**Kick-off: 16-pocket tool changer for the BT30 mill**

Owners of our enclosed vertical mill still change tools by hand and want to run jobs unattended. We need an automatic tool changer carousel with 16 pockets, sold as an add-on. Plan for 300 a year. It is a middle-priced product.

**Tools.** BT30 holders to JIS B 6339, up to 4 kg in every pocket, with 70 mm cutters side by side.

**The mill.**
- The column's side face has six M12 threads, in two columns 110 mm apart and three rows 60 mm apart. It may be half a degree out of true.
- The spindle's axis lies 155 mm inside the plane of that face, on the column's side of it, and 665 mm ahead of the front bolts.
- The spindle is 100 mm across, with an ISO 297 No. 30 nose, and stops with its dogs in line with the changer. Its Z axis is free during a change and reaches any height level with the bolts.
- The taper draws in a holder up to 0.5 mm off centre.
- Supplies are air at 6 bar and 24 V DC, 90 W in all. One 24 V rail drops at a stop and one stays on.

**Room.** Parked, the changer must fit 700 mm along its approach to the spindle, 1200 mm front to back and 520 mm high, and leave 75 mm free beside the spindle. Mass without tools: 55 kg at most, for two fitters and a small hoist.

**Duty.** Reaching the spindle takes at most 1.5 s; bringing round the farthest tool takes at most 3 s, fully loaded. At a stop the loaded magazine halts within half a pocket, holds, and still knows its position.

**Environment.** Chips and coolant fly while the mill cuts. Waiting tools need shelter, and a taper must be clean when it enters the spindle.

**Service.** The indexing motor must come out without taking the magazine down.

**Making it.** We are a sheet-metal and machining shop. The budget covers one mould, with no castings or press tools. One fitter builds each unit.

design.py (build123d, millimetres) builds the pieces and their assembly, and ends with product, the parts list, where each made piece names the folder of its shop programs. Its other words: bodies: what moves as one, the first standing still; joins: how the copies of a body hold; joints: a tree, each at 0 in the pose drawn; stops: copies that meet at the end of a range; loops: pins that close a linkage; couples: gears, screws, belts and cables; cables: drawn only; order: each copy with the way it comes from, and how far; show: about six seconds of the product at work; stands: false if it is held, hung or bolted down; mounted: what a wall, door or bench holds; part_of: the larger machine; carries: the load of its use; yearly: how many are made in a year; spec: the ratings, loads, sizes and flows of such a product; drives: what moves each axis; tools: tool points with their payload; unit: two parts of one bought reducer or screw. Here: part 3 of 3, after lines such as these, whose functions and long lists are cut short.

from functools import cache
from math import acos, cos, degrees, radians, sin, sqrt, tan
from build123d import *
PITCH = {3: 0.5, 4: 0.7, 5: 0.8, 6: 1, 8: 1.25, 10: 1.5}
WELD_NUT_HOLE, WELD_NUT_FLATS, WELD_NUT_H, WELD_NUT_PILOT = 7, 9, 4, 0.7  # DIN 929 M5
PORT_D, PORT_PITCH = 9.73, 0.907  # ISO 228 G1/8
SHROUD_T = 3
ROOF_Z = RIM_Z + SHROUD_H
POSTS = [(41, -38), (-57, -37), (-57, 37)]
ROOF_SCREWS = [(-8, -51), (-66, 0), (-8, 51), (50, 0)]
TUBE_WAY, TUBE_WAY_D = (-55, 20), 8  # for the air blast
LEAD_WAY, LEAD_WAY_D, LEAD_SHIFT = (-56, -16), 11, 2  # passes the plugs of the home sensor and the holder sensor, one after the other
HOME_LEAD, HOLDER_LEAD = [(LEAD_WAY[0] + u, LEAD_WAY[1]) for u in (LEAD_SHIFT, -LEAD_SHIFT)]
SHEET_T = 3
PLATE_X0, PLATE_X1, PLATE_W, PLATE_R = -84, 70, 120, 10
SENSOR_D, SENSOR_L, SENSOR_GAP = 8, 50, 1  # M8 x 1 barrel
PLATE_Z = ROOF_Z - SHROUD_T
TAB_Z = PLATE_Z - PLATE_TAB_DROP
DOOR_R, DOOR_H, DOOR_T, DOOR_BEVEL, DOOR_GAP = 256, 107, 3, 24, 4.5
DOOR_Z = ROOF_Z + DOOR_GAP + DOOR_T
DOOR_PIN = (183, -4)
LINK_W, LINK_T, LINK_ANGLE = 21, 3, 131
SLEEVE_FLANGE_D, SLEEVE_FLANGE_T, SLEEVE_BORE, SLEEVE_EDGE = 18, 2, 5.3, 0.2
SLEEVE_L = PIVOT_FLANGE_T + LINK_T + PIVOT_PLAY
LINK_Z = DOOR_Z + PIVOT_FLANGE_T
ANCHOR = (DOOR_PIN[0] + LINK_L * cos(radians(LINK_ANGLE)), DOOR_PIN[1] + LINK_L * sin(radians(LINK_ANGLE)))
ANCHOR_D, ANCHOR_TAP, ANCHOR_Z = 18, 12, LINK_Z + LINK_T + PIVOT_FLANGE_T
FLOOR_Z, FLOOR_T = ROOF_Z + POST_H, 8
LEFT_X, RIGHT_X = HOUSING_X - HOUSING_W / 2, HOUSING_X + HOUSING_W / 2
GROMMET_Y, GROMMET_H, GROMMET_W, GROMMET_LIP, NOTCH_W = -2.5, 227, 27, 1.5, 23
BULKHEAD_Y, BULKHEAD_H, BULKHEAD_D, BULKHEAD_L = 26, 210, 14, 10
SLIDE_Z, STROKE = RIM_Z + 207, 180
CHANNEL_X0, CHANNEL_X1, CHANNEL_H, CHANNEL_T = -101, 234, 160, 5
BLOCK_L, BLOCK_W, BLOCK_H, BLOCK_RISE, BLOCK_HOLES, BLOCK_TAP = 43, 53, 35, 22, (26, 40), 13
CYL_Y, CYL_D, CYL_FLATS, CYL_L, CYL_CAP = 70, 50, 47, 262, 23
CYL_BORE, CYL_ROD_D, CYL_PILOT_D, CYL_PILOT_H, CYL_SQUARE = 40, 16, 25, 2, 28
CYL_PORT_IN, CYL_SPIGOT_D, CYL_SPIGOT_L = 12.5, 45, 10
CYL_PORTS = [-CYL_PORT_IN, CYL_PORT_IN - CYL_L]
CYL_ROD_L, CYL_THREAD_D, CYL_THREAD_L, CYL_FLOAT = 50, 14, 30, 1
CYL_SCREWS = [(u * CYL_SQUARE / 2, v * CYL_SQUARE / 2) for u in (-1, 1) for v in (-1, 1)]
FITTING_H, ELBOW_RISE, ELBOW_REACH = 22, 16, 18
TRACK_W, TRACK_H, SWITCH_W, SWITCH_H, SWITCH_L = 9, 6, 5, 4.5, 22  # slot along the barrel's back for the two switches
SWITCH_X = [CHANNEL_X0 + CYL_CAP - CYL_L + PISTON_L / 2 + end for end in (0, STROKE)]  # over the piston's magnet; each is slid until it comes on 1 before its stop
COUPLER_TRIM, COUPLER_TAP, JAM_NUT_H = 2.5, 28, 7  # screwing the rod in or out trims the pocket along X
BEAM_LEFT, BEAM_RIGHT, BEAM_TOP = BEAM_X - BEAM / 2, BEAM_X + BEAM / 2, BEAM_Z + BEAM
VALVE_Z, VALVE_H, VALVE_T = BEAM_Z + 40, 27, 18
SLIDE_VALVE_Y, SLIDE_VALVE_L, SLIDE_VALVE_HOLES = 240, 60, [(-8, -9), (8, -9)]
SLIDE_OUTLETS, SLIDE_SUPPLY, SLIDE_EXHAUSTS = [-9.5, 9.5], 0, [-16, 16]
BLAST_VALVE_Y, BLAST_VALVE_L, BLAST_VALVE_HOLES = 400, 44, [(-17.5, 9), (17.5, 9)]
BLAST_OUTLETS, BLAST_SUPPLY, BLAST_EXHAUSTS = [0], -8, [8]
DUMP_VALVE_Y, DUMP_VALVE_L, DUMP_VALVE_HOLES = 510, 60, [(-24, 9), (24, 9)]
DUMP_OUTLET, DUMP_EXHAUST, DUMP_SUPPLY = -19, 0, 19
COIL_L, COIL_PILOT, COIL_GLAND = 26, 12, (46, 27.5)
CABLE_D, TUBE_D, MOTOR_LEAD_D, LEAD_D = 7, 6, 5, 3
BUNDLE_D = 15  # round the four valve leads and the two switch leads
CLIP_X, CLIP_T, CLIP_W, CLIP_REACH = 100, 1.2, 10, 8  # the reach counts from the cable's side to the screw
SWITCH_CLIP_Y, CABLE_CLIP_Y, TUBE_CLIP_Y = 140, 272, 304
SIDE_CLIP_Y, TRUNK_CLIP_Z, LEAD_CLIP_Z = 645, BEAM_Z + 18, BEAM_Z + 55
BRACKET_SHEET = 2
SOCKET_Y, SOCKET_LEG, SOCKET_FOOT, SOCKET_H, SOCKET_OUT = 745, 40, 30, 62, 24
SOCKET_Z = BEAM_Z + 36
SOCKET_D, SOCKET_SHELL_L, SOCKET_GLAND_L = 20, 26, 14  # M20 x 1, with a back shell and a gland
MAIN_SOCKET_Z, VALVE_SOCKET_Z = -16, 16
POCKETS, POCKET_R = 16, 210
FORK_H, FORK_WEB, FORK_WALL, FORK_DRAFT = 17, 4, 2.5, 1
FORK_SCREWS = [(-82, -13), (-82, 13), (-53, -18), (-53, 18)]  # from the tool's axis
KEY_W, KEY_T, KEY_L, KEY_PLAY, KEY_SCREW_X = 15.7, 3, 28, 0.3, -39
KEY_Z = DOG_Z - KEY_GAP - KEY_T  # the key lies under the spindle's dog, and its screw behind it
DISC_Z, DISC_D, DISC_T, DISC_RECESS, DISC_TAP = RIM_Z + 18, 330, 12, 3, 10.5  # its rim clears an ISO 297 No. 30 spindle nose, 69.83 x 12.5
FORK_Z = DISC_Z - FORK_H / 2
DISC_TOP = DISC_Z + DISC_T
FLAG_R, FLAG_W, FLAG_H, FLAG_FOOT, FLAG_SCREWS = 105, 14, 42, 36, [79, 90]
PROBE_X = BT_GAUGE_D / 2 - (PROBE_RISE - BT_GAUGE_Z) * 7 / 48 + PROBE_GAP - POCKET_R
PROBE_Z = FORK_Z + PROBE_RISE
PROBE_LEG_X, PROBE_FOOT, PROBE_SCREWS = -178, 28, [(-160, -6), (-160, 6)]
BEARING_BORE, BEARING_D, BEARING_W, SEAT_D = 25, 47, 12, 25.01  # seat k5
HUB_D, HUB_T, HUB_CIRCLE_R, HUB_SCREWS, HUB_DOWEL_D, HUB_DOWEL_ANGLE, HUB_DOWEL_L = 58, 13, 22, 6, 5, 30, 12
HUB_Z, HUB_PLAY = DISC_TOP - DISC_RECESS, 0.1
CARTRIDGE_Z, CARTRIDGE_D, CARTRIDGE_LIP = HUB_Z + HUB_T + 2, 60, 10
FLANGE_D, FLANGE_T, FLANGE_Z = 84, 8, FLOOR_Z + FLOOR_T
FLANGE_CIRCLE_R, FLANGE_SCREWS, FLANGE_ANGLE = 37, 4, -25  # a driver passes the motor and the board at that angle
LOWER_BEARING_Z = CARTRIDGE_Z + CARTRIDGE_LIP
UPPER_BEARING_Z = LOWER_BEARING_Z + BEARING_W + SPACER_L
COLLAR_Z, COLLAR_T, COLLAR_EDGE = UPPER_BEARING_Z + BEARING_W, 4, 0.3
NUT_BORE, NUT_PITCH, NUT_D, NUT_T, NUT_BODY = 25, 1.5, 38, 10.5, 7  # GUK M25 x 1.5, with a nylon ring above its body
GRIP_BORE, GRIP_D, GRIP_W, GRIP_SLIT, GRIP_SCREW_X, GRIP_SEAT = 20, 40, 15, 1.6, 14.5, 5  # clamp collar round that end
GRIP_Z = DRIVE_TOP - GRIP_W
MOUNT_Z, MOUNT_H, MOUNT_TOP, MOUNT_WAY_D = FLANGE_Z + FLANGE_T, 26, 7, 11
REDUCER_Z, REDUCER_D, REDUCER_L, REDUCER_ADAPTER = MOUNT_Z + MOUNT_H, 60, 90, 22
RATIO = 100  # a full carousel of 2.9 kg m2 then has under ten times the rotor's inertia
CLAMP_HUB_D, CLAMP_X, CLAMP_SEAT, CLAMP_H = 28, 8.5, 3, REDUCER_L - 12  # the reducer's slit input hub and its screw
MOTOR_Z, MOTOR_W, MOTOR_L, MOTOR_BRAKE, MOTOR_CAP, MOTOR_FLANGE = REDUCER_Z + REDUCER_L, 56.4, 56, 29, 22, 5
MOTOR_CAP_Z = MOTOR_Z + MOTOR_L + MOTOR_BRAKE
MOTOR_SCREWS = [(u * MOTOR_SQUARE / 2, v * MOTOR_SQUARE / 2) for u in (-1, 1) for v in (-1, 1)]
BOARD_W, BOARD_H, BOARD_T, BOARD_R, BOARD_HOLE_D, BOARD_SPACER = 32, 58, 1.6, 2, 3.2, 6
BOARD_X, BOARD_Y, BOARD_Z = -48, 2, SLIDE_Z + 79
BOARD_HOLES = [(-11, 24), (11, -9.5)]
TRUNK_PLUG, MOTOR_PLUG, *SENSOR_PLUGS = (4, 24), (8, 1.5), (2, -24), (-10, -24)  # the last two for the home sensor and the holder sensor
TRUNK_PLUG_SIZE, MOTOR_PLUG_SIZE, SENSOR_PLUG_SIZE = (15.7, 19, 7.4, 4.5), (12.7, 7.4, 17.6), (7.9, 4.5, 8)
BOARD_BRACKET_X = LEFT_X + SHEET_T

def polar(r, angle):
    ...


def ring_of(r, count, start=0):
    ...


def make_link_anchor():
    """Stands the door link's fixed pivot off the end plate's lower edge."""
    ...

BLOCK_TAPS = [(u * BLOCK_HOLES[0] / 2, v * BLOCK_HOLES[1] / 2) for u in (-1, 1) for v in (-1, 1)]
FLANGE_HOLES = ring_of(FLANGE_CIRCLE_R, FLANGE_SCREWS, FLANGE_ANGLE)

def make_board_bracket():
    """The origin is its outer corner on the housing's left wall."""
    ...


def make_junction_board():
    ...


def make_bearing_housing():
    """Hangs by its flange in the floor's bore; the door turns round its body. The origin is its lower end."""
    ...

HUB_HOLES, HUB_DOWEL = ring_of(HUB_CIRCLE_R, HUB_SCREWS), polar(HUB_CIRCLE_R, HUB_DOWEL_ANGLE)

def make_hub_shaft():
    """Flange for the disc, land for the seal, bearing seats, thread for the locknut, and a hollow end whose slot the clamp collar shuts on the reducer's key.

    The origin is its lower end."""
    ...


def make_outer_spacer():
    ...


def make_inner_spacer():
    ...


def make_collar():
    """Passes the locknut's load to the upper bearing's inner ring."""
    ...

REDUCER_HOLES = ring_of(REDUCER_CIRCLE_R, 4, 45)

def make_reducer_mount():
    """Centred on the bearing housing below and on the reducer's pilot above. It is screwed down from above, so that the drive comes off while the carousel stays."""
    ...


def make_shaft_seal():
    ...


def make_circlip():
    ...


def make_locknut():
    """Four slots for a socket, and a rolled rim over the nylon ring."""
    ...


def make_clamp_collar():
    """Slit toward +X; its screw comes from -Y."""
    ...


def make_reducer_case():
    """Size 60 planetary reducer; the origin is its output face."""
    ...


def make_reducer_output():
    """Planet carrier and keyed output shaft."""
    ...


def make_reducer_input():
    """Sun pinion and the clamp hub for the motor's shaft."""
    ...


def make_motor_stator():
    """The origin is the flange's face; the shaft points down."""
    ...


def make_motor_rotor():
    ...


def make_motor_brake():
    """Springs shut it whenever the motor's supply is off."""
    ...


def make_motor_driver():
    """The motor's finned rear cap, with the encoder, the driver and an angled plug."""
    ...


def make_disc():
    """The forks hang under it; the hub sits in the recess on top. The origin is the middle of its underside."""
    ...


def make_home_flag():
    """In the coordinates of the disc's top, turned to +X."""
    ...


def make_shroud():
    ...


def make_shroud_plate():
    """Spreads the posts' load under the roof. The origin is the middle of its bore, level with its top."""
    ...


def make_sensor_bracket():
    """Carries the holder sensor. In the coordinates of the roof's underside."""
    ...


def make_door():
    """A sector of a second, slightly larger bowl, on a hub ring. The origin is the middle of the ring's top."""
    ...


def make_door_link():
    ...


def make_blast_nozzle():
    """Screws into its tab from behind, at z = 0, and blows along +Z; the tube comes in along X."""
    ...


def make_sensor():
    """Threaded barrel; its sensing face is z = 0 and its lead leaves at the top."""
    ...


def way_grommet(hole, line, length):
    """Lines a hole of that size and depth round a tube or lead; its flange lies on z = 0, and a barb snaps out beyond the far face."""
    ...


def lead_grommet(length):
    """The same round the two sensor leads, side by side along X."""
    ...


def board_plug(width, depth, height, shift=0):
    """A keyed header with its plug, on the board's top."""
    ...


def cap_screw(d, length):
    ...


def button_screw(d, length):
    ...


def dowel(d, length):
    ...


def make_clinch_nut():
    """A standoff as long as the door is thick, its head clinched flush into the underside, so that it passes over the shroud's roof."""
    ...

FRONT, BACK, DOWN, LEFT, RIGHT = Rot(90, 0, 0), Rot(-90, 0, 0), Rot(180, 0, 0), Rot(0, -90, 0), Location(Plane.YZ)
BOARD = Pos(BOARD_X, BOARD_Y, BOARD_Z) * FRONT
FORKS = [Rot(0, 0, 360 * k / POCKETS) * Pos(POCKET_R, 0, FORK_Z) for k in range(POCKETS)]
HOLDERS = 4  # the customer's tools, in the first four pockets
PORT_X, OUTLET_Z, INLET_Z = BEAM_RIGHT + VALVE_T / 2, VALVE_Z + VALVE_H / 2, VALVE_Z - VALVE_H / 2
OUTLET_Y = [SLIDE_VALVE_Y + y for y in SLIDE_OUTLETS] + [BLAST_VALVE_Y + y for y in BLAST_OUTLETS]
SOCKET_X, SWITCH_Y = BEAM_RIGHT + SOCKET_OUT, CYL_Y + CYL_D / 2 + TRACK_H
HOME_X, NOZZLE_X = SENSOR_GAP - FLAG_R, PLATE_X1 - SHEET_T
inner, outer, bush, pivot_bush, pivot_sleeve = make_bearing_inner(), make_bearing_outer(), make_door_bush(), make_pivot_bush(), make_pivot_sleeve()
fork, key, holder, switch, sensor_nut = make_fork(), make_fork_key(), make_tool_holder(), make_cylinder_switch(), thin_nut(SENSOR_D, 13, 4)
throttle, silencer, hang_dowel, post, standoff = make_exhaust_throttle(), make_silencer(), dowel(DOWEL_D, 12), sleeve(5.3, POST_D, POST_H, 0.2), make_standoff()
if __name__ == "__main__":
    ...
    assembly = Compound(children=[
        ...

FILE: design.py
        Pos(BOARD_BRACKET_X, BOARD_Y + BOARD_SPACER, BOARD_Z) * make_board_bracket(),  # Board bracket-1
        BOARD * make_junction_board(),  # Junction board-1
        *[BOARD * Pos(x, y, -BOARD_SPACER - BRACKET_SHEET) * standoff for x, y in BOARD_HOLES],  # Board standoff
        *[BOARD * Pos(x, y, BOARD_T) * button_screw(3, 6) for x, y in BOARD_HOLES],  # Board screw
        BOARD * Pos(*TRUNK_PLUG, BOARD_T) * board_plug(*TRUNK_PLUG_SIZE),  # Trunk plug-1
        BOARD * Pos(*MOTOR_PLUG, BOARD_T) * board_plug(*MOTOR_PLUG_SIZE),  # Motor plug-1
        *[BOARD * Pos(x, y, BOARD_T) * board_plug(*SENSOR_PLUG_SIZE) for x, y in SENSOR_PLUGS],  # Sensor plug

        Pos(0, 0, CARTRIDGE_Z) * make_bearing_housing(),  # Bearing housing-1
        Pos(0, 0, CARTRIDGE_Z) * make_shaft_seal(),  # Shaft seal-1
        *[Pos(0, 0, z) * outer for z in (LOWER_BEARING_Z, UPPER_BEARING_Z)],  # Bearing outer ring
        *[Pos(0, 0, z) * inner for z in (LOWER_BEARING_Z, UPPER_BEARING_Z)],  # Bearing inner ring
        Pos(0, 0, LOWER_BEARING_Z + BEARING_W) * make_outer_spacer(),  # Outer spacer-1
        Pos(0, 0, LOWER_BEARING_Z + BEARING_W) * make_inner_spacer(),  # Inner spacer-1
        Pos(0, 0, COLLAR_Z) * make_circlip(),  # Circlip-1
        Pos(0, 0, HUB_Z) * make_hub_shaft(),  # Hub shaft-1
        Pos(*HUB_DOWEL, HUB_Z - HUB_DOWEL_D) * dowel(HUB_DOWEL_D, HUB_DOWEL_L),  # Hub dowel-1
        Pos(0, 0, COLLAR_Z) * make_collar(),  # Collar-1
        Pos(0, 0, COLLAR_Z + COLLAR_T) * make_locknut(),  # Locknut-1
        Pos(0, 0, GRIP_Z) * make_clamp_collar(),  # Clamp collar-1
        Pos(GRIP_SCREW_X, -GRIP_SEAT, GRIP_Z + GRIP_W / 2) * FRONT * cap_screw(6, 16),  # Collar screw-1
        Pos(0, 0, MOUNT_Z) * make_reducer_mount(),  # Reducer mount-1
        *[Pos(x, y, REDUCER_Z) * cap_screw(5, 40) for x, y in FLANGE_HOLES],  # Flange screw
        Pos(0, 0, REDUCER_Z) * make_reducer_case(),  # Reducer case-1
        Pos(0, 0, REDUCER_Z) * make_reducer_output(),  # Reducer output-1
        Pos(0, 0, REDUCER_Z) * make_reducer_input(),  # Reducer input-1
        *[Pos(x, y, REDUCER_Z - MOUNT_TOP) * DOWN * cap_screw(5, 16) for x, y in REDUCER_HOLES],  # Reducer screw
        Pos(CLAMP_X, -CLAMP_SEAT, REDUCER_Z + CLAMP_H) * FRONT * cap_screw(4, 12),  # Clamp screw-1
        Pos(0, 0, MOTOR_Z) * make_motor_stator(),  # Motor stator-1
        Pos(0, 0, MOTOR_Z) * make_motor_rotor(),  # Motor rotor-1
        Pos(0, 0, MOTOR_Z + MOTOR_L) * make_motor_brake(),  # Motor brake-1
        Pos(0, 0, MOTOR_CAP_Z) * make_motor_driver(),  # Motor encoder and driver-1
        *[Pos(x, y, MOTOR_Z + MOTOR_FLANGE) * cap_screw(4, 12) for x, y in MOTOR_SCREWS],  # Motor screw

        Pos(0, 0, DISC_Z) * make_disc(),  # Disc-1
        *[Pos(x, y, DISC_Z) * DOWN * cap_screw(6, 20) for x, y in HUB_HOLES],  # Hub screw
        *[place * fork for place in FORKS],  # Fork
        *[place * Pos(x, y, -FORK_H / 2) * DOWN * button_screw(5, 25) for place in FORKS for x, y in FORK_SCREWS],  # Fork screw
        *[place * Pos(0, 0, KEY_Z) * key for place in FORKS],  # Fork key
        *[place * Pos(KEY_SCREW_X, 0, -FORK_WEB / 2) * DOWN * button_screw(4, 8) for place in FORKS],  # Key screw
        *[place * holder for place in FORKS[:HOLDERS]],  # Tool holder
        Pos(0, 0, DISC_TOP) * Rot(0, 0, 180) * make_home_flag(),  # Home flag-1
        *[Pos(-r, 0, DISC_TOP + SHEET_T) * cap_screw(4, 10) for r in FLAG_SCREWS],  # Flag screw

        Pos(0, 0, ROOF_Z) * make_shroud(),  # Shroud-1
        Pos(0, 0, PLATE_Z) * make_shroud_plate(),  # Shroud plate-1
        *[Pos(x, y, ROOF_Z) * button_screw(3, 6) for x, y in ROOF_SCREWS + PROBE_SCREWS],  # Roof screw
        Pos(*TUBE_WAY, PLATE_Z - SHEET_T) * DOWN * way_grommet(TUBE_WAY_D, TUBE_D, SHEET_T + SHROUD_T),  # Roof tube grommet-1
        Pos(*LEAD_WAY, PLATE_Z - SHEET_T) * DOWN * lead_grommet(SHEET_T + SHROUD_T),  # Roof lead grommet-1
        *[Pos(x, y, ROOF_Z) * post for x, y in POSTS],  # Post
        *[Pos(x, y, PLATE_Z - SHEET_T) * DOWN * button_screw(5, 25) for x, y in POSTS],  # Post screw
        Pos(HOME_X, 0, TAB_Z) * RIGHT * make_sensor(),  # Home sensor-1
        Pos(PLATE_X0, 0, TAB_Z) * LEFT * sensor_nut,  # Home sensor nut-1
        Pos(0, 0, PLATE_Z) * make_sensor_bracket(),  # Sensor bracket-1
        Pos(PROBE_X, 0, PROBE_Z) * RIGHT * make_sensor(),  # Holder sensor-1
        Pos(PROBE_LEG_X, 0, PROBE_Z) * LEFT * sensor_nut,  # Holder sensor nut-1
        Pos(NOZZLE_X, 0, TAB_Z) * RIGHT * make_blast_nozzle(),  # Blast nozzle-1
        Pos(PLATE_X1, 0, TAB_Z) * RIGHT * sensor_nut,  # Nozzle nut-1

        Pos(0, 0, DOOR_Z) * make_door(),  # Door-1
        Pos(0, 0, ROOF_Z) * bush,  # Door bush-1
        Pos(0, 0, FLOOR_Z) * DOWN * bush,  # Door bush-2
        Pos(*DOOR_PIN, DOOR_Z - DOOR_T) * make_clinch_nut(),  # Clinch nut-1
        Pos(*DOOR_PIN, LINK_Z) * Rot(0, 0, LINK_ANGLE) * make_door_link(),  # Door link-1
        Pos(*DOOR_PIN, DOOR_Z) * pivot_bush,  # Pivot bush-1
        Pos(*ANCHOR, ANCHOR_Z) * make_link_anchor(),  # Link anchor-1
        Pos(*ANCHOR, ANCHOR_Z) * DOWN * pivot_bush,  # Pivot bush-2
        Pos(*DOOR_PIN, DOOR_Z) * pivot_sleeve,  # Pivot sleeve-1
        Pos(*ANCHOR, ANCHOR_Z) * DOWN * pivot_sleeve,  # Pivot sleeve-2
        Pos(*DOOR_PIN, DOOR_Z + SLEEVE_L + SLEEVE_FLANGE_T) * button_screw(5, 10),  # Door pivot screw-1
        Pos(*ANCHOR, ANCHOR_Z - SLEEVE_L - SLEEVE_FLANGE_T) * DOWN * button_screw(5, 20),  # Anchor screw-1
    ])


# ---------------------------------------------------------------- product

PX, NX, PY, NY, PZ, NZ = [1, 0, 0], [-1, 0, 0], [0, 1, 0], [0, -1, 0], [0, 0, 1], [0, 0, -1]
TOOL_KG, AIR_BAR, PUSH, PULL = 4, 6, 750, 630
RATED_TORQUE, PEAK_TORQUE = 20, 32  # the driver limits the motor to 0.38 N m, which it still gives at 1250 rpm
STEEL, GREY, WHITE, BRIGHT = "mild steel S235", "#565b63 paint", "#f1f1f2 paint", "#eceef0 zinc steel"


def copies(name, count):
    return [f"{name}-{k + 1}" for k in range(count)]


def made(folder, material, finish):
    return {"folder": folder, "material": material, "finish": finish}


def bought(name, material, finish, grams, threads=()):
    return {"bought": name, "material": material, "finish": finish, "grams": grams, "threads": list(threads)}


def thread(male, d, pitch, start, end):
    return {"male": male, "d": d, "pitch": pitch, "from": list(start), "to": list(end)}


def put(names, way, travel):
    return {"put": [names] if isinstance(names, str) else names, "from": way, "travel": travel}


def valve_ports(outlets, inlets):
    return [thread(False, PORT_D, PORT_PITCH, (x, side * VALVE_H / 2, VALVE_T / 2), (x, side * (VALVE_H / 2 - 8), VALVE_T / 2)) for side, xs in ((1, outlets), (-1, inlets)) for x in xs]


PORT_STUB = [thread(True, PORT_D, PORT_PITCH, (0, 0, 0), (0, 0, -6))]
RAIL = "supported round rail SBR16 x 330, holes at 150 pitch, the first 96 from the end"
AIR_CYLINDER = "round air cylinder 40 x 180, double acting, magnetic piston, switch slot, cushioned for 2.5 J, 750 N at 6 bar"
CYLINDER_CAP = bought(AIR_CYLINDER, "aluminium", "chrome", 110, [
    thread(True, CYL_SPIGOT_D, 1, (0, 0, -CYL_CAP), (0, 0, -CYL_CAP - CYL_SPIGOT_L)), *[thread(False, 6, PITCH[6], (u, v, 0), (u, v, -12)) for u, v in CYL_SCREWS],
    thread(False, PORT_D, PORT_PITCH, (0, CYL_FLATS / 2, -CYL_PORT_IN), (0, CYL_FLATS / 2 - 7, -CYL_PORT_IN))])
REDUCER = "planetary reducer size 60, three stages, 100:1, 44 N m, 88 N m in an emergency stop, backlash 8 arcmin"
MOTOR = "closed-loop stepper motor NEMA 23, 1.2 N m, 24 V 3 A, with spring-applied brake 0.5 N m, 1000-line encoder and RS-485 driver with its own logic supply"
BULKHEAD_FITTING = "push-in bulkhead fitting, 6 mm tube to G1/8 female, 10 bar"
SOCKET_THREAD = [thread(True, SOCKET_D, 1, (0, 0, 0), (0, 0, 13))]
FITTING = bought("push-in pneumatic fitting G1/8, 6 mm tube, 14 across flats, 10 bar", "brass", "nickel", 17, PORT_STUB)
ELBOW = bought("brass swivel elbow G1/8, push-in for 6 mm air tube, 10 bar", "brass", "nickel", 14, PORT_STUB)

PIECES = {
    "Beam": made("beam", STEEL, GREY),
    "Beam cap": made("beam_cap", STEEL, GREY),
    "End plate": made("end_plate", STEEL, GREY),
    "Bracket top": made("bracket_top", STEEL, GREY),
    "Bracket front": made("bracket_front", STEEL, GREY),
    "Column plate": made("column_plate", STEEL, GREY),
    "Bracket gusset": made("bracket_gusset", STEEL, GREY),
    "Beam gusset": made("beam_gusset", STEEL, GREY),
    "Link anchor": made("link_anchor", "stainless steel 303", "stainless steel"),
    "Socket bracket": made("socket_bracket", STEEL, GREY),
    "Rail channel": made("rail_channel", STEEL, BRIGHT),
    "Carriage plate": made("carriage_plate", STEEL, BRIGHT),
    "Rod lug": made("rod_lug", STEEL, BRIGHT),
    "Rod coupler": made("rod_coupler", "stainless steel 303", "stainless steel") | {"threads": [thread(False, CYL_THREAD_D, 1.5, (0, 0, 0), (0, 0, COUPLER_TAP))]},
    "Housing floor": made("housing_floor", STEEL, WHITE),
    "Housing shell": made("housing_shell", STEEL, WHITE),
    "Board bracket": made("board_bracket", STEEL, WHITE),
    "Cover": made("cover", "steel DC01", WHITE),
    "Junction board": made("junction_board", "FR4", "green plastic"),
    "Bearing housing": made("bearing_housing", "aluminium 6061-T6", "aluminium"),
    "Reducer mount": made("reducer_mount", "aluminium 6061-T6", "aluminium"),
    "Hub shaft": made("hub_shaft", "steel C45", "blackened steel"),
    "Outer spacer": made("outer_spacer", "aluminium 6061-T6", "aluminium"),
    "Inner spacer": made("inner_spacer", STEEL, "blackened steel"),
    "Collar": made("collar", STEEL, "blackened steel"),
    "Disc": made("disc", "aluminium 6061-T6", "aluminium"),
    "Fork": made("fork", "PA6-GF30", "black plastic"),
    "Fork key": made("fork_key", STEEL, "zinc steel"),
    "Home flag": made("home_flag", STEEL, "zinc steel"),
    "Shroud": made("shroud", "aluminium 5052-H32", WHITE),
    "Shroud plate": made("shroud_plate", STEEL, "zinc steel"),
    "Sensor bracket": made("sensor_bracket", STEEL, "zinc steel"),
    "Door": made("door", "aluminium 5052-H32", WHITE),
    "Door bush": made("door_bush", "acetal (POM)", "white plastic"),
    "Door link": made("door_link", "stainless steel 304", "stainless steel"),
    "Pivot sleeve": made("pivot_sleeve", "stainless steel 303", "stainless steel"),

    "Guide rod": bought(RAIL, "bearing steel", "chrome", 520),
    "Rod support": bought(RAIL, "aluminium", "aluminium", 355),
    "Bearing block": bought("self-aligning open linear ball bearing block SPPBO-M16, 53 x 43, C 2200 N, C0 2400 N", "aluminium", "aluminium", 180,
                            [thread(False, 6, PITCH[6], (x, -BLOCK_RISE, z), (x, BLOCK_TAP - BLOCK_RISE, z)) for x, z in BLOCK_TAPS]),
    "Cylinder barrel": bought(AIR_CYLINDER, "aluminium", "#b4afa8 aluminium", 420,
                              [thread(False, CYL_SPIGOT_D, 1, (0, 0, z), (0, 0, z + way * CYL_SPIGOT_L)) for z, way in ((-CYL_CAP, -1), (CYL_CAP - CYL_L, 1))]),
    "Cylinder nose cap": CYLINDER_CAP,
    "Cylinder tail cap": CYLINDER_CAP,
    "Piston rod": bought(AIR_CYLINDER, "steel", "chrome", 480, [thread(True, CYL_THREAD_D, 1.5, (0, 0, CYL_ROD_L - CYL_THREAD_L), (0, 0, CYL_ROD_L))]),
    "Port fitting": FITTING,
    "Outlet fitting": FITTING,
    "Supply elbow": ELBOW,
    "Blast elbow": ELBOW,

    "Supply tee": bought("push-in branch tee G1/8, 6 mm tube, swivelling, 10 bar", "brass", "nickel", 18, PORT_STUB),
    "Exhaust throttle": bought("exhaust throttle with silencer and lock nut G1/8", "brass", "brass", 13, PORT_STUB),
    "Silencer": bought("sintered silencer G1/8", "brass", "brass", 7, PORT_STUB),
    "Slide valve": bought("pneumatic solenoid valve 5/2, G1/8, 24 V DC, two coils", "aluminium", "aluminium", 180,
                          valve_ports(SLIDE_OUTLETS, [SLIDE_SUPPLY, *SLIDE_EXHAUSTS])),
    "Blast valve": bought("pneumatic solenoid valve 3/2, G1/8, 24 V DC, closed at rest", "aluminium", "aluminium", 106, valve_ports(BLAST_OUTLETS, [BLAST_SUPPLY, *BLAST_EXHAUSTS])),
    "Dump valve": bought("soft-start and dump solenoid valve 3/2, G1/8, 24 V DC, vents its outlet at rest", "aluminium", "aluminium", 150,
                         valve_ports([], [DUMP_OUTLET, DUMP_EXHAUST, DUMP_SUPPLY])),
    "Bulkhead fitting": bought(BULKHEAD_FITTING, "brass", "nickel", 23,
                               [thread(True, BULKHEAD_D, 1, (0, 0, 0), (0, 0, -BULKHEAD_L)), thread(False, PORT_D, PORT_PITCH, (0, 0, -BULKHEAD_L), (0, 0, 8 - BULKHEAD_L))]),
    "Bulkhead collar": bought(BULKHEAD_FITTING, "acetal", "#c716c9 plastic", 2),
    "Bulkhead nut": bought("hex lock nut M14x1, 17 across flats, 4 high", "brass", "nickel", 3, [thread(False, BULKHEAD_D, 1, (0, 0, 0), (0, 0, 4))]),
    "Blast nozzle": bought("air nozzle M8 x 1 with push-in elbow, 6 mm tube, 1.5 mm jet", "brass", "nickel", 22, [thread(True, SENSOR_D, 1, (0, 0, 0), (0, 0, 8))]),
    "Cylinder switch": bought("magnetic cylinder switch for a slot, with clamp screw, solid state, PNP, 24 V 10 mA, IP67", "pa6", "black plastic", 3),
    "Home sensor": bought("inductive proximity sensor M8 x 1, PNP, 24 V 10 mA, 2 mm", "brass", "nickel", 16, [thread(True, SENSOR_D, 1, (0, 0, 0), (0, 0, SENSOR_L))]),
    "Holder sensor": bought("inductive proximity sensor M8 x 1, PNP, 24 V 10 mA, 4 mm", "brass", "nickel", 16, [thread(True, SENSOR_D, 1, (0, 0, 0), (0, 0, SENSOR_L))]),
    "Main socket": bought("sealed panel socket M20 x 1, 8 pins, 5 A, IP67, with back shell and gland for a cable of 7", "zinc alloy", "nickel", 55, SOCKET_THREAD),
    "Valve socket": bought("sealed panel socket M20 x 1, 12 pins, 3 A, IP67, with back shell and gland insert for six leads", "zinc alloy", "nickel", 50, SOCKET_THREAD),
    "Socket nut": bought("panel nut M20x1, 23 across flats, 2 high", "brass", "nickel", 2.4, [thread(False, SOCKET_D, 1, (0, 0, 0), (0, 0, 2))]),
    "Cable clip": bought("nylon cable clip, 7 mm, for M4", "pa6", "black plastic", 0.7),
    "Tube clip": bought("nylon cable clip, 6 mm, for M4", "pa6", "black plastic", 0.7),
    "Lead clip": bought("nylon cable clip, 15 mm, for M4", "pa6", "black plastic", 1.3),
    "Grommet": bought("slide-in cable grommet for a notch of 23, cable 7", "rubber EPDM", "#c4c4c4 rubber", 4),
    "Floor tube grommet": bought("snap-in sleeve grommet 8 x 8, bore 6", "rubber EPDM", "#c4c4c4 rubber", 0.3),
    "Floor lead grommet": bought("slit snap-in sleeve grommet 11 x 8, two bores of 3", "rubber EPDM", "#c4c4c4 rubber", 1.1),
    "Roof tube grommet": bought("snap-in sleeve grommet 8 x 6, bore 6", "rubber EPDM", "#c4c4c4 rubber", 0.3),
    "Roof lead grommet": bought("slit snap-in sleeve grommet 11 x 6, two bores of 3", "rubber EPDM", "#c4c4c4 rubber", 0.9),
    "Trunk plug": bought("Micro-Fit 3.0 right-angle header and plug, 2 x 4, 5 A", "pa6", "black plastic", 4),
    "Motor plug": bought("Micro-Fit 3.0 upright header and plug, 2 x 3, 5 A", "pa6", "black plastic", 3),
    "Sensor plug": bought("JST PH upright header and plug, 3 pins, 2 A", "pa6", "white plastic", 0.4),
    "Cable tie": bought("nylon cable tie, 2.5 wide, closed on 7 mm, 80 N", "pa66", "black plastic", 0.3),
    "Weld nut": bought("hexagon weld nut DIN 929 M5, unplated", "steel", WHITE, 1.7, [thread(False, 5, PITCH[5], (0, 0, -WELD_NUT_PILOT), (0, 0, WELD_NUT_H))]),
    "Shaft seal": bought("rotary shaft seal 30 x 42 x 7, type AS, nbr", "rubber NBR", "black rubber", 9),
    "Bearing outer ring": {"bought": "BEARING 6005"},
    "Bearing inner ring": {"bought": "BEARING 6005"},
    "Circlip": bought("bore circlip DIN 472 47 x 1.75, groove 49.5 x 1.85", "spring steel", "blackened steel", 6.5) | {"flexible": True},
    "Locknut": bought("self-locking bearing locknut GUK M25 x 1.5 with nylon ring, 38 x 10.5", "steel", "zinc steel", 42, [thread(False, NUT_BORE, NUT_PITCH, (0, 0, 0), (0, 0, NUT_T))]),
    "Clamp collar": bought("one-piece clamp collar 20 x 40 x 15, for an M6 screw", "steel", "blackened steel", 100,
                           [thread(False, 6, PITCH[6], (GRIP_SCREW_X, GRIP_SLIT / 2, GRIP_W / 2), (GRIP_SCREW_X, 13, GRIP_W / 2))]),
    "Reducer case": bought(REDUCER, "steel and aluminium", "black paint", 800,
                           [thread(False, 5, PITCH[5], (x, y, 0), (x, y, 10)) for x, y in REDUCER_HOLES]
                           + [thread(False, 4, PITCH[4], (x, y, REDUCER_L), (x, y, REDUCER_L - 10)) for x, y in MOTOR_SCREWS]),
    "Reducer output": bought(REDUCER, "steel", "bright steel", 440),
    "Reducer input": bought(REDUCER, "steel", "bright steel", 90, [thread(False, 4, PITCH[4], (CLAMP_X, 0.5, CLAMP_H), (CLAMP_X, 10, CLAMP_H))]),
    "Motor stator": bought(MOTOR, "electrical steel", "black paint", 500),
    "Motor rotor": bought(MOTOR, "steel", "bright steel", 220),
    "Motor brake": bought(MOTOR, "steel", "black paint", 330),
    "Motor encoder and driver": bought(MOTOR, "aluminium", "black paint", 130),
    "Post": bought("round spacer M5 x 12, bore 5.3, outside 9, steel", "steel", "blackened steel", 4),
    "Pivot bush": bought("flanged plain bush 10 x 12 x 4, flange 18, plastic", "acetal", "grey plastic", 0.4),
    "Tool holder": bought("BT30 ER20 collet chuck with pull stud", "case-hardened steel", "bright steel", 600) | {"prop": True},

    # All screws go in with medium thread lock, but for the cover's and the board's. On the forks' nylon: M5 to 0.7 N m, M4 to 0.4 N m; the link's two pivots to 3 N m
    "Jack screw": {"bought": "ISO4026 M10x16"},
    "Levelling screw": {"bought": "ISO4026 M6x16"},
    "End plate screw": {"bought": "ISO10642 M8x20"},
    "Channel dowel": {"bought": "ISO2338 6x24"},
    "Channel bolt": {"bought": "ISO7380 M8x16", "finish": BRIGHT},
    "Rail screw": {"bought": "ISO4762 M5x20", "finish": BRIGHT},
    "Cylinder screw": {"bought": "ISO4762 M6x16", "finish": BRIGHT},
    "Jam nut": {"bought": "ISO4035 M14x1.5"},
    "Block screw": {"bought": "ISO10642 M6x16"},
    "Carriage dowel": {"bought": "ISO2338 6x12"},
    "Home sensor nut": {"bought": "ISO4035 M8x1"},
    "Holder sensor nut": {"bought": "ISO4035 M8x1"},
    "Nozzle nut": {"bought": "ISO4035 M8x1"},
    "Valve screw": {"bought": "ISO4762 M3x25"},
    "Socket bracket screw": {"bought": "ISO7380 M4x8"},
    "Clip screw": {"bought": "ISO7380 M4x8"},
    "Side clip screw": {"bought": "ISO7380 M4x8"},
    "Cover screw": {"bought": "ISO7380 M5x10", "finish": "blackened steel"},
    "Top screw": {"bought": "ISO7380 M5x10", "finish": "zinc steel"},
    "Housing bolt": {"bought": "ISO4762 M6x10"},
    "Board standoff": {"bought": "STANDOFF M3x8"},
    "Board screw": {"bought": "ISO7380 M3x6"},
    "Hub dowel": {"bought": "ISO2338 5x12"},
    "Collar screw": {"bought": "ISO4762 M6x16"},
    "Flange screw": {"bought": "ISO4762 M5x40"},
    "Reducer screw": {"bought": "ISO4762 M5x16"},
    "Motor screw": {"bought": "ISO4762 M4x12"},
    "Clamp screw": {"bought": "ISO4762 M4x12"},
    "Hub screw": {"bought": "ISO4762 M6x20"},
    "Fork screw": {"bought": "ISO7380 M5x25"},
    "Key screw": {"bought": "ISO7380 M4x8"},
    "Flag screw": {"bought": "ISO4762 M4x10"},
    "Roof screw": {"bought": "ISO7380 M3x6", "finish": "blackened steel"},
    "Post screw": {"bought": "ISO7380 M5x25"},
    "Clinch nut": {"bought": "STANDOFF M5x3"},
    "Door pivot screw": {"bought": "ISO7380 M5x10", "finish": "zinc steel"},
    "Anchor screw": {"bought": "ISO7380 M5x20", "finish": "zinc steel"},
}

PLUGS = ["Trunk plug-1", "Motor plug-1", *copies("Sensor plug", 2)]
FLOOR_GROMMETS, ROOF_GROMMETS = ["Floor tube grommet-1", "Floor lead grommet-1"], ["Roof tube grommet-1", "Roof lead grommet-1"]
BODIES = {
    "frame": ["Beam-1"],
    "carriage": [
        "Carriage plate-1", "Rod lug-1", "Rod coupler-1", "Piston rod-1", "Jam nut-1", *copies("Bearing block", 4), *copies("Block screw", 16), *copies("Carriage dowel", 2),
        "Housing floor-1", "Housing shell-1", "Cover-1", *copies("Cover screw", 2), "Top screw-1",
        *copies("Weld nut", 3), *copies("Housing bolt", 4), "Grommet-1", "Cable tie-1", "Bulkhead fitting-1", "Bulkhead collar-1", "Bulkhead nut-1", "Blast elbow-1", "Board bracket-1",
        "Junction board-1", *copies("Board standoff", 2), *copies("Board screw", 2), *PLUGS, "Bearing housing-1", "Shaft seal-1", *copies("Bearing outer ring", 2),
        "Outer spacer-1", "Circlip-1", "Reducer mount-1", *copies("Flange screw", 4), "Reducer case-1", *copies("Reducer screw", 4), "Motor stator-1",
        "Motor brake-1", "Motor encoder and driver-1", *copies("Motor screw", 4), "Shroud-1", "Shroud plate-1", *copies("Roof screw", 6), *copies("Post", 3), *copies("Post screw", 3),
        "Home sensor-1", "Home sensor nut-1", "Sensor bracket-1", "Holder sensor-1", "Holder sensor nut-1", "Blast nozzle-1", "Nozzle nut-1", *copies("Door bush", 2), *FLOOR_GROMMETS, *ROOF_GROMMETS],
    "carousel": [
        "Hub shaft-1", *copies("Bearing inner ring", 2), "Inner spacer-1", "Collar-1", "Locknut-1", "Hub dowel-1", "Clamp collar-1", "Collar screw-1", "Reducer output-1",
        "Disc-1", *copies("Hub screw", HUB_SCREWS), *copies("Fork", POCKETS), *copies("Fork screw", 4 * POCKETS), *copies("Fork key", POCKETS),
        *copies("Key screw", POCKETS), *copies("Tool holder", HOLDERS), "Home flag-1", *copies("Flag screw", 2)],
    "rotor": ["Motor rotor-1", "Reducer input-1", "Clamp screw-1"],
    "door": ["Door-1", "Clinch nut-1", "Pivot sleeve-1", "Door pivot screw-1"],
    "link": ["Door link-1", *copies("Pivot bush", 2)],
}

# MIG fillets; the nuts are projection welded
WELDS = [("Bracket front-1", "Bracket top-1"), ("Column plate-1", "Bracket top-1"), ("Column plate-1", "Bracket front-1"),
         *[(gusset, plate) for gusset in copies("Bracket gusset", 2) for plate in ("Bracket top-1", "Column plate-1")],
         ("Beam-1", "Bracket top-1"), ("Beam gusset-1", "Beam-1"), ("Beam gusset-1", "Bracket front-1"), ("Beam cap-1", "Beam-1"), ("Rod lug-1", "Carriage plate-1"),
         ("Housing shell-1", "Housing floor-1"), ("Board bracket-1", "Housing shell-1"), *[(nut, "Housing shell-1") for nut in copies("Weld nut", 3)]]
JOINS = [
    *[[a, b, "weld"] for a, b in WELDS],
    *[[pin, "Carriage plate-1", "press"] for pin in copies("Carriage dowel", 2)],
    *[[pin, "End plate-1", "press"] for pin in copies("Channel dowel", 2)],
    *[[ring, "Hub shaft-1", "press"] for ring in copies("Bearing inner ring", 2)],
    *[[bush, "Door link-1", "press"] for bush in copies("Pivot bush", 2)],
    ["Hub dowel-1", "Hub shaft-1", "press"], ["Shaft seal-1", "Bearing housing-1", "press"], ["Clinch nut-1", "Door-1", "press"],
    *[[standoff, "Board bracket-1", "press"] for standoff in copies("Board standoff", 2)],
    *[[grommet, plate, "snap"] for grommets, plate in ((FLOOR_GROMMETS, "Housing floor-1"), (ROOF_GROMMETS, "Shroud-1")) for grommet in grommets],
    *[[switch, "Cylinder barrel-1", "clamp"] for switch in copies("Cylinder switch", 2)],
    ["Circlip-1", "Bearing housing-1", "snap"],
    ["Clamp collar-1", "Hub shaft-1", "clamp"], ["Hub shaft-1", "Reducer output-1", "clamp"], ["Reducer input-1", "Motor rotor-1", "clamp"],
    *[[plug, "Junction board-1", "solder"] for plug in PLUGS],  # only the header is soldered; header and plug are drawn as one
    *[[holder, fork, "snap"] for holder, fork in zip(copies("Tool holder", HOLDERS), copies("Fork", HOLDERS))],  # the spring jaws are drawn as moulded, closer than the groove
]

ORDER = [
    {"group": "weldment", "steps": [
        {"put": ["Bracket top-1"]}, put("Bracket front-1", NY, 30), put("Column plate-1", PX, 30), put("Bracket gusset-1", NX, 200), put("Bracket gusset-2", PY, 30),
        put("Beam-1", PZ, 30), put("Beam gusset-1", NX, 60), put("Beam cap-1", NY, 30)]},
    {"put": ["@weldment"]}, put(copies("Jack screw", 4), NX, 30), put("Levelling screw-1", NZ, 30),
    {"group": "end plate", "steps": [{"put": ["End plate-1"]}, put(copies("Channel dowel", 2), PY, 30)]},
    put("@end plate", NY, 30), put(copies("End plate screw", 4), NY, 30), put("Rail channel-1", NY, 30), put(copies("Channel bolt", 4), NY, 70),
    put(["Guide rod-1", "Rod support-1"], NY, 60), put(["Guide rod-2", "Rod support-2"], NY, 60), put(copies("Rail screw", 8), NY, 60),
    put(["Cylinder barrel-1", "Cylinder nose cap-1", "Cylinder tail cap-1", "Piston rod-1"], NX, 60),
    put(copies("Cylinder screw", 4), PX, 30), put(copies("Port fitting", 2), PZ, 30), put(copies("Cylinder switch", 2), PY, 20), put("Jam nut-1", PX, 30),
    {"group": "carriage", "steps": [
        {"put": ["Carriage plate-1"]}, put("Rod lug-1", PY, 20), put(copies("Carriage dowel", 2), NY, 20), put(copies("Bearing block", 4), PY, 50),
        put(copies("Block screw", 16), NY, 30), put("Rod coupler-1", PY, 50)]},
    put("@carriage", PX, 320),  # the piston rod is turned into the coupler by its flats
    {"group": "slide valve", "steps": [
        {"put": ["Slide valve-1"]}, put(copies("Outlet fitting", 2), PZ, 40), put(copies("Exhaust throttle", 2), NZ, 20), put("Supply elbow-1", NZ, 20)]},
    {"group": "blast valve", "steps": [{"put": ["Blast valve-1"]}, put("Outlet fitting-3", PZ, 40), put("Silencer-1", NZ, 20), put("Supply tee-1", NZ, 20)]},
    {"group": "dump valve", "steps": [{"put": ["Dump valve-1"]}, put("Silencer-2", NZ, 20), put(["Supply elbow-2", "Supply elbow-3"], NZ, 20)]},
    put("@slide valve", PX, 30), put("@blast valve", PX, 30), put("@dump valve", PX, 30), put(copies("Valve screw", 6), PX, 30),
    put("Socket bracket-1", PX, 30), put(copies("Socket bracket screw", 2), PX, 50), put(["Main socket-1", "Valve socket-1"], NY, 20), put(copies("Socket nut", 2), PY, 20),
    put([*copies("Cable clip", 2), "Tube clip-1"], PZ, 20), put(copies("Clip screw", 3), PZ, 20), put(["Cable clip-3", "Lead clip-1"], PX, 20), put(copies("Side clip screw", 2), PX, 20),
    {"group": "link", "steps": [{"put": ["Door link-1"]}, put("Pivot bush-1", NZ, 10), put("Pivot bush-2", PZ, 10)]},
    put("Link anchor-1", NZ, 20), put("@link", NZ, 20), put("Pivot sleeve-2", NZ, 20), put("Anchor screw-1", NZ, 30),

    {"group": "board bracket", "steps": [{"put": ["Board bracket-1"]}, put(copies("Board standoff", 2), PY, 15)]},
    {"group": "housing", "steps": [
        {"put": ["Housing shell-1"]}, put(copies("Weld nut", 2), PY, 10), put("Weld nut-3", NZ, 10), put("Housing floor-1", NZ, 20), put("@board bracket", NY, 80)]},
    {"group": "board", "steps": [{"put": ["Junction board-1"]}, put(PLUGS, NY, 20)]},
    {"group": "spindle", "steps": [
        {"put": ["Bearing housing-1"]}, put("Shaft seal-1", NZ, 20), put(["Bearing outer ring-1", "Bearing inner ring-1"], PZ, 100), put("Outer spacer-1", PZ, 90),
        put("Inner spacer-1", PZ, 90), put(["Bearing outer ring-2", "Bearing inner ring-2"], PZ, 40), put("Circlip-1", PZ, 30), put("Hub shaft-1", NZ, 130),
        put("Hub dowel-1", NZ, 20), put("Collar-1", PZ, 50), put("Locknut-1", PZ, 50), put("Clamp collar-1", PZ, 30)]},
    {"group": "drive", "steps": [
        {"put": ["Reducer case-1", "Reducer output-1", "Reducer input-1"]}, put(["Motor stator-1", "Motor rotor-1", "Motor brake-1", "Motor encoder and driver-1"], PZ, 30),
        put(copies("Motor screw", 4), PZ, 120), put("Clamp screw-1", NY, 45), put("Reducer mount-1", NZ, 50), put(copies("Reducer screw", 4), NZ, 80)]},
    {"group": "door", "steps": [{"put": ["Door-1"]}, put("Clinch nut-1", NZ, 20)]},
    {"group": "holder sensor", "steps": [{"put": ["Sensor bracket-1"]}, put("Holder sensor-1", PX, 40), put("Holder sensor nut-1", NX, 40)]},
    {"group": "shroud", "steps": [
        {"put": ["Shroud plate-1"]}, put("Home sensor-1", NX, 40), put("Home sensor nut-1", NX, 30), put("Blast nozzle-1", NX, 25), put("Nozzle nut-1", PX, 20),
        put("Shroud-1", PZ, 120), put("@holder sensor", NZ, 40), put(copies("Roof screw", 6), PZ, 20), put(ROOF_GROMMETS, NZ, 20)]},
    {"group": "disc", "steps": [
        {"put": ["Disc-1"]}, put(copies("Fork", POCKETS), NZ, 20), put(copies("Fork screw", 4 * POCKETS), NZ, 30), put(copies("Fork key", POCKETS), PZ, 30),
        put(copies("Key screw", POCKETS), NZ, 20), put("Home flag-1", PZ, 20), put(copies("Flag screw", 2), PZ, 50),
        *[put(holder, [*polar(1, 360 * k / POCKETS), 0], 50) for k, holder in enumerate(copies("Tool holder", HOLDERS))]]},
    {"group": "carousel unit", "steps": [
        {"put": ["@housing"]}, put(["Bulkhead fitting-1", "Bulkhead collar-1"], NX, 20), put("Bulkhead nut-1", PX, 20), put("Blast elbow-1", PX, 20),
        put(FLOOR_GROMMETS, PZ, 20), put("@board", NY, 60), put(copies("Board screw", 2), NY, 60),
        {"put": ["@spindle"], "path": [[0, 0, 108], [0, -100, 0]]}, {"put": ["@drive"], "path": [[0, 0, 32], [0, -100, 0]]},
        *[{"put": [name], "path": [[0, 0, 45], [x, y, 0], [0, 0, 205]]} for name, (x, y) in zip(copies("Flange screw", 4), ring_of(2, FLANGE_SCREWS, FLANGE_ANGLE))],
        put("Collar screw-1", NY, 60),
        put("Door bush-2", NZ, 110), put("@door", NZ, 110), put("Door bush-1", NZ, 110), put(copies("Post", 3), NZ, 110), put("@shroud", NZ, 110),
        put(copies("Post screw", 3), NZ, 130), put("@disc", NZ, 110), put(copies("Hub screw", HUB_SCREWS), NZ, 30)]},
    put("@carousel unit", NY, 320), put(copies("Housing bolt", 4), NY, 100),
    put("Pivot sleeve-1", PZ, 20), put("Door pivot screw-1", PZ, 20),
    put("Grommet-1", PZ, 40), put("Cable tie-1", PZ, 30), put("Cover-1", NY, 110), put(copies("Cover screw", 2), NY, 20), put("Top screw-1", PZ, 20),
]


def cable(d, finish, *legs):
    """Each leg is a body and the points on it, as (x, y, z, direction)."""
    return {"d": d, "finish": finish, "through": [[body, list(point[:3]), list(point[3])] for body, *points in legs for point in points]}


def plug_top(place, size):
    return BOARD_X + place[0], BOARD_Y - BOARD_T - size[2], BOARD_Z + place[1]


def to_valve_socket(d, start, lane, angle):
    """A lead from its first points along a lane (x, z) beside the valves, and through the clip at that angle in the bundle to the socket's gland."""
    u, v = polar((BUNDLE_D - d) / 2 - (1.4 if d == MOTOR_LEAD_D else 0.3), angle)
    way = [(lane[0], y, lane[1], PY) for y in (start[-1][1] + 60, SIDE_CLIP_Y - 65)] if lane else []
    way += [(BEAM_RIGHT + CLIP_T + BUNDLE_D / 2 + u, SIDE_CLIP_Y + side * CLIP_W / 2, LEAD_CLIP_Z + v, PY) for side in (-1, 1)]
    way += [(SOCKET_X + u, y, SOCKET_Z + VALVE_SOCKET_Z + v, PY) for y in (GLAND_Y, GLAND_Y + SOCKET_GLAND_L)]
    return cable(d, SHEATH, ("frame", *start, *way))


def coil_plug(y, length, end):
    return PORT_X, y + end * (length / 2 + COIL_GLAND[0]), COIL_Z, [0, end, 0]


def switch_lead(x, shift, lane_z, angle):
    """From a cylinder switch, behind the channel and over the beam; shift sets it beside the other lead."""
    x, y, clip_y = x + SWITCH_L / 2, SWITCH_Y - SWITCH_H / 2, SWITCH_CLIP_Y + shift
    start = [(x, y, SLIDE_Z, PX), (x + 14, y + 8, SLIDE_Z + 2, (1, 2, 0.3)) if shift < 0 else (x + 30, y + 9, SLIDE_Z, PX), (-100, clip_y - 18, SLIDE_Z + 9, (4, 1, 0.3)),
             (-20, clip_y, 314, PX), *[(CLIP_X + side * CLIP_W, clip_y, CABLE_Z, PX) for side in (-1, 1)], (LANES[2] + shift, 185, lane_z + 28, (0, 3, -1))]
    return to_valve_socket(LEAD_D, start, (LANES[2], lane_z), angle)


SHEATH, HOSE = "light grey rubber", "clear"
GLAND_Y, PORT_Z, OUTLET_TOP = SOCKET_Y - BRACKET_SHEET - SOCKET_SHELL_L - SOCKET_GLAND_L, SLIDE_Z + CYL_FLATS / 2 + FITTING_H, OUTLET_Z + FITTING_H
CABLE_Z, TUBE_Z = BEAM_TOP + CLIP_T + CABLE_D / 2, BEAM_TOP + CLIP_T + TUBE_D / 2
GROMMET_Z, BULKHEAD_Z, SUPPLY_Z = FLOOR_Z + GROMMET_H, FLOOR_Z + BULKHEAD_H, INLET_Z - ELBOW_RISE
COIL_Z, LANES, ELBOW_X = VALVE_Z + COIL_GLAND[1], [PORT_X + 14, PORT_X + 32, PORT_X + 38], LEFT_X + BULKHEAD_L + ELBOW_RISE
NOSE_PORT_X, TAIL_PORT_X = (CHANNEL_X0 + x for x in CYL_PORTS)
RETRACT_COIL = coil_plug(SLIDE_VALVE_Y, SLIDE_VALVE_L, -1)

# Supply from the mill's cabinet, cables and hoses
#   24 V 3 A motor rail, cut by the mill's stop contactor: main socket, trunk cable, J1, fuse F1, J2, motor lead, driver in the motor's cap;
#     the driver opens the brake from this rail, so that a stop shuts it: 50 N m halt a full carousel within 5 degrees and hold it
#   24 V 0.2 A logic rail, always on: main socket, trunk cable, J1, resettable fuse F2, J2 to the driver's logic and encoder, which keep the pocket count, J3 to the home sensor, J4 to the holder sensor
#   RS-485 pair to the driver, which also reports the end of each move; the home and holder signals back to the mill: trunk cable;
#     after each loading by hand the mill turns the ring once, and a listed pocket without a holder signal blocks the change
#   24 V 3 W for each of four valve coils, switched by the mill and cut by the stop contactor: valve socket, one lead each, a diode in each plug
#   24 V 20 mA, always on, for the two cylinder switches, and their signals: valve socket, one lead each
#   air at 6 bar: the dump valve's free elbow, then the 5/2 valve to both ends of the cylinder and the 3/2 valve to the blast nozzle;
#     a stop vents the cylinder, and the soft start fills one end of it again before the slide may run; the throttles are set to 220 mm/s for a full load, 2 J at the cushion
CABLES = [
    cable(CABLE_D, SHEATH,  # trunk, with a loop for the stroke; its sheath ends at the tie, and the eight cores that turn down to the plug are drawn as one
          ("frame", *[(SOCKET_X, y, SOCKET_Z + MAIN_SOCKET_Z, NY) for y in (GLAND_Y + SOCKET_GLAND_L, GLAND_Y)],
           *[(BEAM_RIGHT + CLIP_T + CABLE_D / 2, SIDE_CLIP_Y + side * CLIP_W / 2, TRUNK_CLIP_Z, NY) for side in (1, -1)], (160, 580, 250, NY),
           (162, CABLE_CLIP_Y + 40, 255, NY), (162, CABLE_CLIP_Y, 293, PZ), (132, CABLE_CLIP_Y, CABLE_Z, NX), (CLIP_X - 10, CABLE_CLIP_Y, CABLE_Z, NX)),
          ("carriage", (-96, 45, GROMMET_Z + 2, (0, -4, 1)), (LEFT_X - 2, GROMMET_Y, GROMMET_Z, PX), (LEFT_X + 8, GROMMET_Y, GROMMET_Z, PX),
           (BOARD_X + TRUNK_PLUG[0], -3, BOARD_Z + TRUNK_PLUG[1] + 14, NZ))),
    cable(MOTOR_LEAD_D, SHEATH, ("carriage", (*plug_top(MOTOR_PLUG, MOTOR_PLUG_SIZE), NY), (-22, -36, 385, (4, 0, 1)), (0, -MOTOR_W / 2 - 5, 412, PZ),
                                 (0, -MOTOR_W / 2 - 5, MOTOR_CAP_Z, PZ))),
    cable(LEAD_D, SHEATH, ("carriage", (HOME_X + SENSOR_L, 0, TAB_Z, PX), (-43, -5, 173, (0, -1, 2)), (*HOME_LEAD, PLATE_Z - 5, PZ), (*HOME_LEAD, FLANGE_Z + 5, PZ),
                           (-46, -23, 340, PZ), (*plug_top(SENSOR_PLUGS[0], SENSOR_PLUG_SIZE), PY))),
    cable(LEAD_D, SHEATH, ("carriage", (PROBE_X + SENSOR_L, 0, PROBE_Z, PX), (-124, -8, 162, (0, -1, 4)), (-78, -18, 179, PX),  # over the home flag
                           (*HOLDER_LEAD, PLATE_Z - 5, PZ), (*HOLDER_LEAD, FLANGE_Z + 5, PZ), (-58, -23, 340, PZ), (*plug_top(SENSOR_PLUGS[1], SENSOR_PLUG_SIZE), PY))),
    switch_lead(SWITCH_X[0], 1.6, LEAD_CLIP_Z - 7, 270), switch_lead(SWITCH_X[1], -1.6, LEAD_CLIP_Z + 3, 0),
    to_valve_socket(MOTOR_LEAD_D, [RETRACT_COIL, ((PORT_X + LANES[1]) / 2, RETRACT_COIL[1] - 16, COIL_Z, PX), (LANES[1], RETRACT_COIL[1], COIL_Z - 2, (0, 8, -1))],
                    (LANES[1], LEAD_CLIP_Z - 2), 315),
    to_valve_socket(MOTOR_LEAD_D, [coil_plug(SLIDE_VALVE_Y, SLIDE_VALVE_L, 1)], (LANES[0], LEAD_CLIP_Z - 2), 225),
    to_valve_socket(MOTOR_LEAD_D, [coil_plug(BLAST_VALVE_Y, BLAST_VALVE_L, 1)], (LANES[0], LEAD_CLIP_Z + 8), 45),
    to_valve_socket(MOTOR_LEAD_D, [coil_plug(DUMP_VALVE_Y, DUMP_VALVE_L, 1)], None, 135),
    cable(TUBE_D, HOSE, ("frame", (PORT_X, DUMP_VALVE_Y + DUMP_OUTLET - ELBOW_REACH, SUPPLY_Z, NY), (PORT_X, BLAST_VALVE_Y + BLAST_SUPPLY + ELBOW_REACH, SUPPLY_Z, NY))),
    cable(TUBE_D, HOSE, ("frame", (PORT_X, BLAST_VALVE_Y + BLAST_SUPPLY - ELBOW_REACH, SUPPLY_Z, NY), (PORT_X + 40, SLIDE_VALVE_Y + 25, SUPPLY_Z, NY),
                         (PORT_X + ELBOW_REACH, SLIDE_VALVE_Y + SLIDE_SUPPLY, SUPPLY_Z, NX))),
    cable(TUBE_D, HOSE,  # to the cylinder's nose
          ("frame", (PORT_X, OUTLET_Y[1], OUTLET_TOP, PZ), (115, OUTLET_Y[1] - 5, 328, NX), (-80, 127, 350, (-2, -1, 0)), (NOSE_PORT_X, CYL_Y + 22, PORT_Z + 20, NY), (NOSE_PORT_X, CYL_Y, PORT_Z, NZ))),
    cable(TUBE_D, HOSE,  # to the cylinder's tail
          ("frame", (PORT_X, OUTLET_Y[0], OUTLET_TOP, PZ), (115, OUTLET_Y[0] - 5, 328, NX), (20, 175, 322, (-6, -4, -1)), (-130, 114, 293, NX), (-305, 112, 293, NX),
           (TAIL_PORT_X + 8, CYL_Y + 40, PORT_Z - 10, PZ), (TAIL_PORT_X + 4, CYL_Y + 20, PORT_Z + 20, (-1, -5, 0)), (TAIL_PORT_X, CYL_Y, PORT_Z, NZ))),
    cable(TUBE_D, HOSE,  # air blast, with a loop for the stroke
          ("frame", (PORT_X, OUTLET_Y[2], OUTLET_TOP, PZ), (PORT_X, 378, TUBE_Z + 2, NY), (PORT_X - 4, 335, TUBE_Z + 2, NY), (CLIP_X + 10, TUBE_CLIP_Y, TUBE_Z, NX),
           (CLIP_X - 10, TUBE_CLIP_Y, TUBE_Z, NX)),
          ("carriage", (-108, 55, BULKHEAD_Z - 2, (0, -6, 1)), (LEFT_X - 18, BULKHEAD_Y, BULKHEAD_Z, PX))),
    cable(TUBE_D, HOSE, ("carriage", (ELBOW_X, BULKHEAD_Y, BULKHEAD_Z - ELBOW_REACH, NZ), (-53, 24, 320, NZ), (*TUBE_WAY, FLANGE_Z + 10, NZ), (*TUBE_WAY, PLATE_Z - 5, NZ),
                         (-35, 42, 168, (2, 2, -1)), (25, 52, TAB_Z, PX), (NOZZLE_X - 10, ELBOW_REACH, TAB_Z, NY))),
]

product = {
    "name": "Automatic tool changer carousel, 16 pockets, BT30",
    "yearly": 300,
    "part_of": "vertical milling machine",
    "stands": False,
    "mounted": ["Column plate-1"],
    "pieces": PIECES,
    "bodies": BODIES,
    "joins": JOINS,
    "joints": [
        {"name": "slide", "type": "slide", "on": "frame", "moves": "carriage", "at": [0, CYL_Y, SLIDE_Z], "axis": PX, "range": [0, STROKE]},
        {"name": "index", "type": "hinge", "on": "carriage", "moves": "carousel", "at": [0, 0, UPPER_BEARING_Z], "axis": PZ},
        {"name": "motor", "type": "hinge", "on": "carriage", "moves": "rotor", "at": [0, 0, MOTOR_Z], "axis": PZ},
        # The slide drives these two through the loop: the door through 79 degrees, the link through 75
        {"name": "door", "type": "hinge", "on": "carriage", "moves": "door", "at": [0, 0, DOOR_Z], "axis": PZ},
        {"name": "link", "type": "hinge", "on": "frame", "moves": "link", "at": [*ANCHOR, LINK_Z], "axis": PZ},
    ],
    "loops": [{"between": ["link", "door"], "at": [*DOOR_PIN, LINK_Z], "axis": PZ}],
    "couples": [{"follows": "motor", "drive": "index", "ratio": RATIO, "between": ["Reducer input-1", "Reducer output-1"], "unit": True}],
    "stops": [{"joint": "slide", "at": end, "between": ["Piston rod-1", cap]} for end, cap in ((0, "Cylinder tail cap-1"), (STROKE, "Cylinder nose cap-1"))],
    "drives": [
        {"joint": "slide", "by": ["Cylinder barrel-1", "Piston rod-1"], "rated": PULL, "peak": PUSH, "speed": 250},
        {"joint": "index", "by": ["Motor stator-1", "Motor rotor-1"], "rated": RATED_TORQUE, "peak": PEAK_TORQUE, "speed": 75, "brake": True},
    ],
    "tools": [{"on": "Fork-1", "at": [POCKET_R, 0, FORK_Z], "payload_kg": TOOL_KG}],
    "cables": CABLES,
    "order": ORDER,
    "show": [
        {"move": {"slide": STROKE}, "seconds": 1.3},
        {"move": {"index": -360 / POCKETS}, "seconds": 0.8},
        {"move": {"index": -3 * 360 / POCKETS}, "seconds": 1.2},
        {"move": {"slide": 0}, "seconds": 1.3},
        {"move": {"index": 0}, "seconds": 1.4},
    ],
    "carries": [{"on": copies("Fork", POCKETS), "newtons": POCKETS * TOOL_KG * 10}],
    "spec": {
        "grams": 44000,
        "volts": 24,
        "watts": 90,
        "loads": [{"joint": "slide", "newtons": PUSH}, {"joint": "index", "newton_metres": PEAK_TORQUE}, {"in": "Cylinder barrel-1", "bar": AIR_BAR}],
        "flows": [
            {"of": "air", "bar": AIR_BAR, "in": [NOSE_PORT_X, CYL_Y, PORT_Z - 2], "out": [CHANNEL_X0 - CYL_L / 3, CYL_Y, SLIDE_Z + CYL_BORE / 3], "bore": 2.5},
            {"of": "air", "bar": AIR_BAR, "in": [TAIL_PORT_X, CYL_Y, PORT_Z - 2], "out": [CHANNEL_X0 - CYL_L / 2, CYL_Y, SLIDE_Z], "open": {"slide": STROKE}, "bore": 2.5},
            {"of": "air", "bar": AIR_BAR, "in": [LEFT_X - 16, BULKHEAD_Y, BULKHEAD_Z], "out": [ELBOW_X, BULKHEAD_Y, BULKHEAD_Z - ELBOW_REACH + 2], "bore": 3.5},
        ],
    },
}
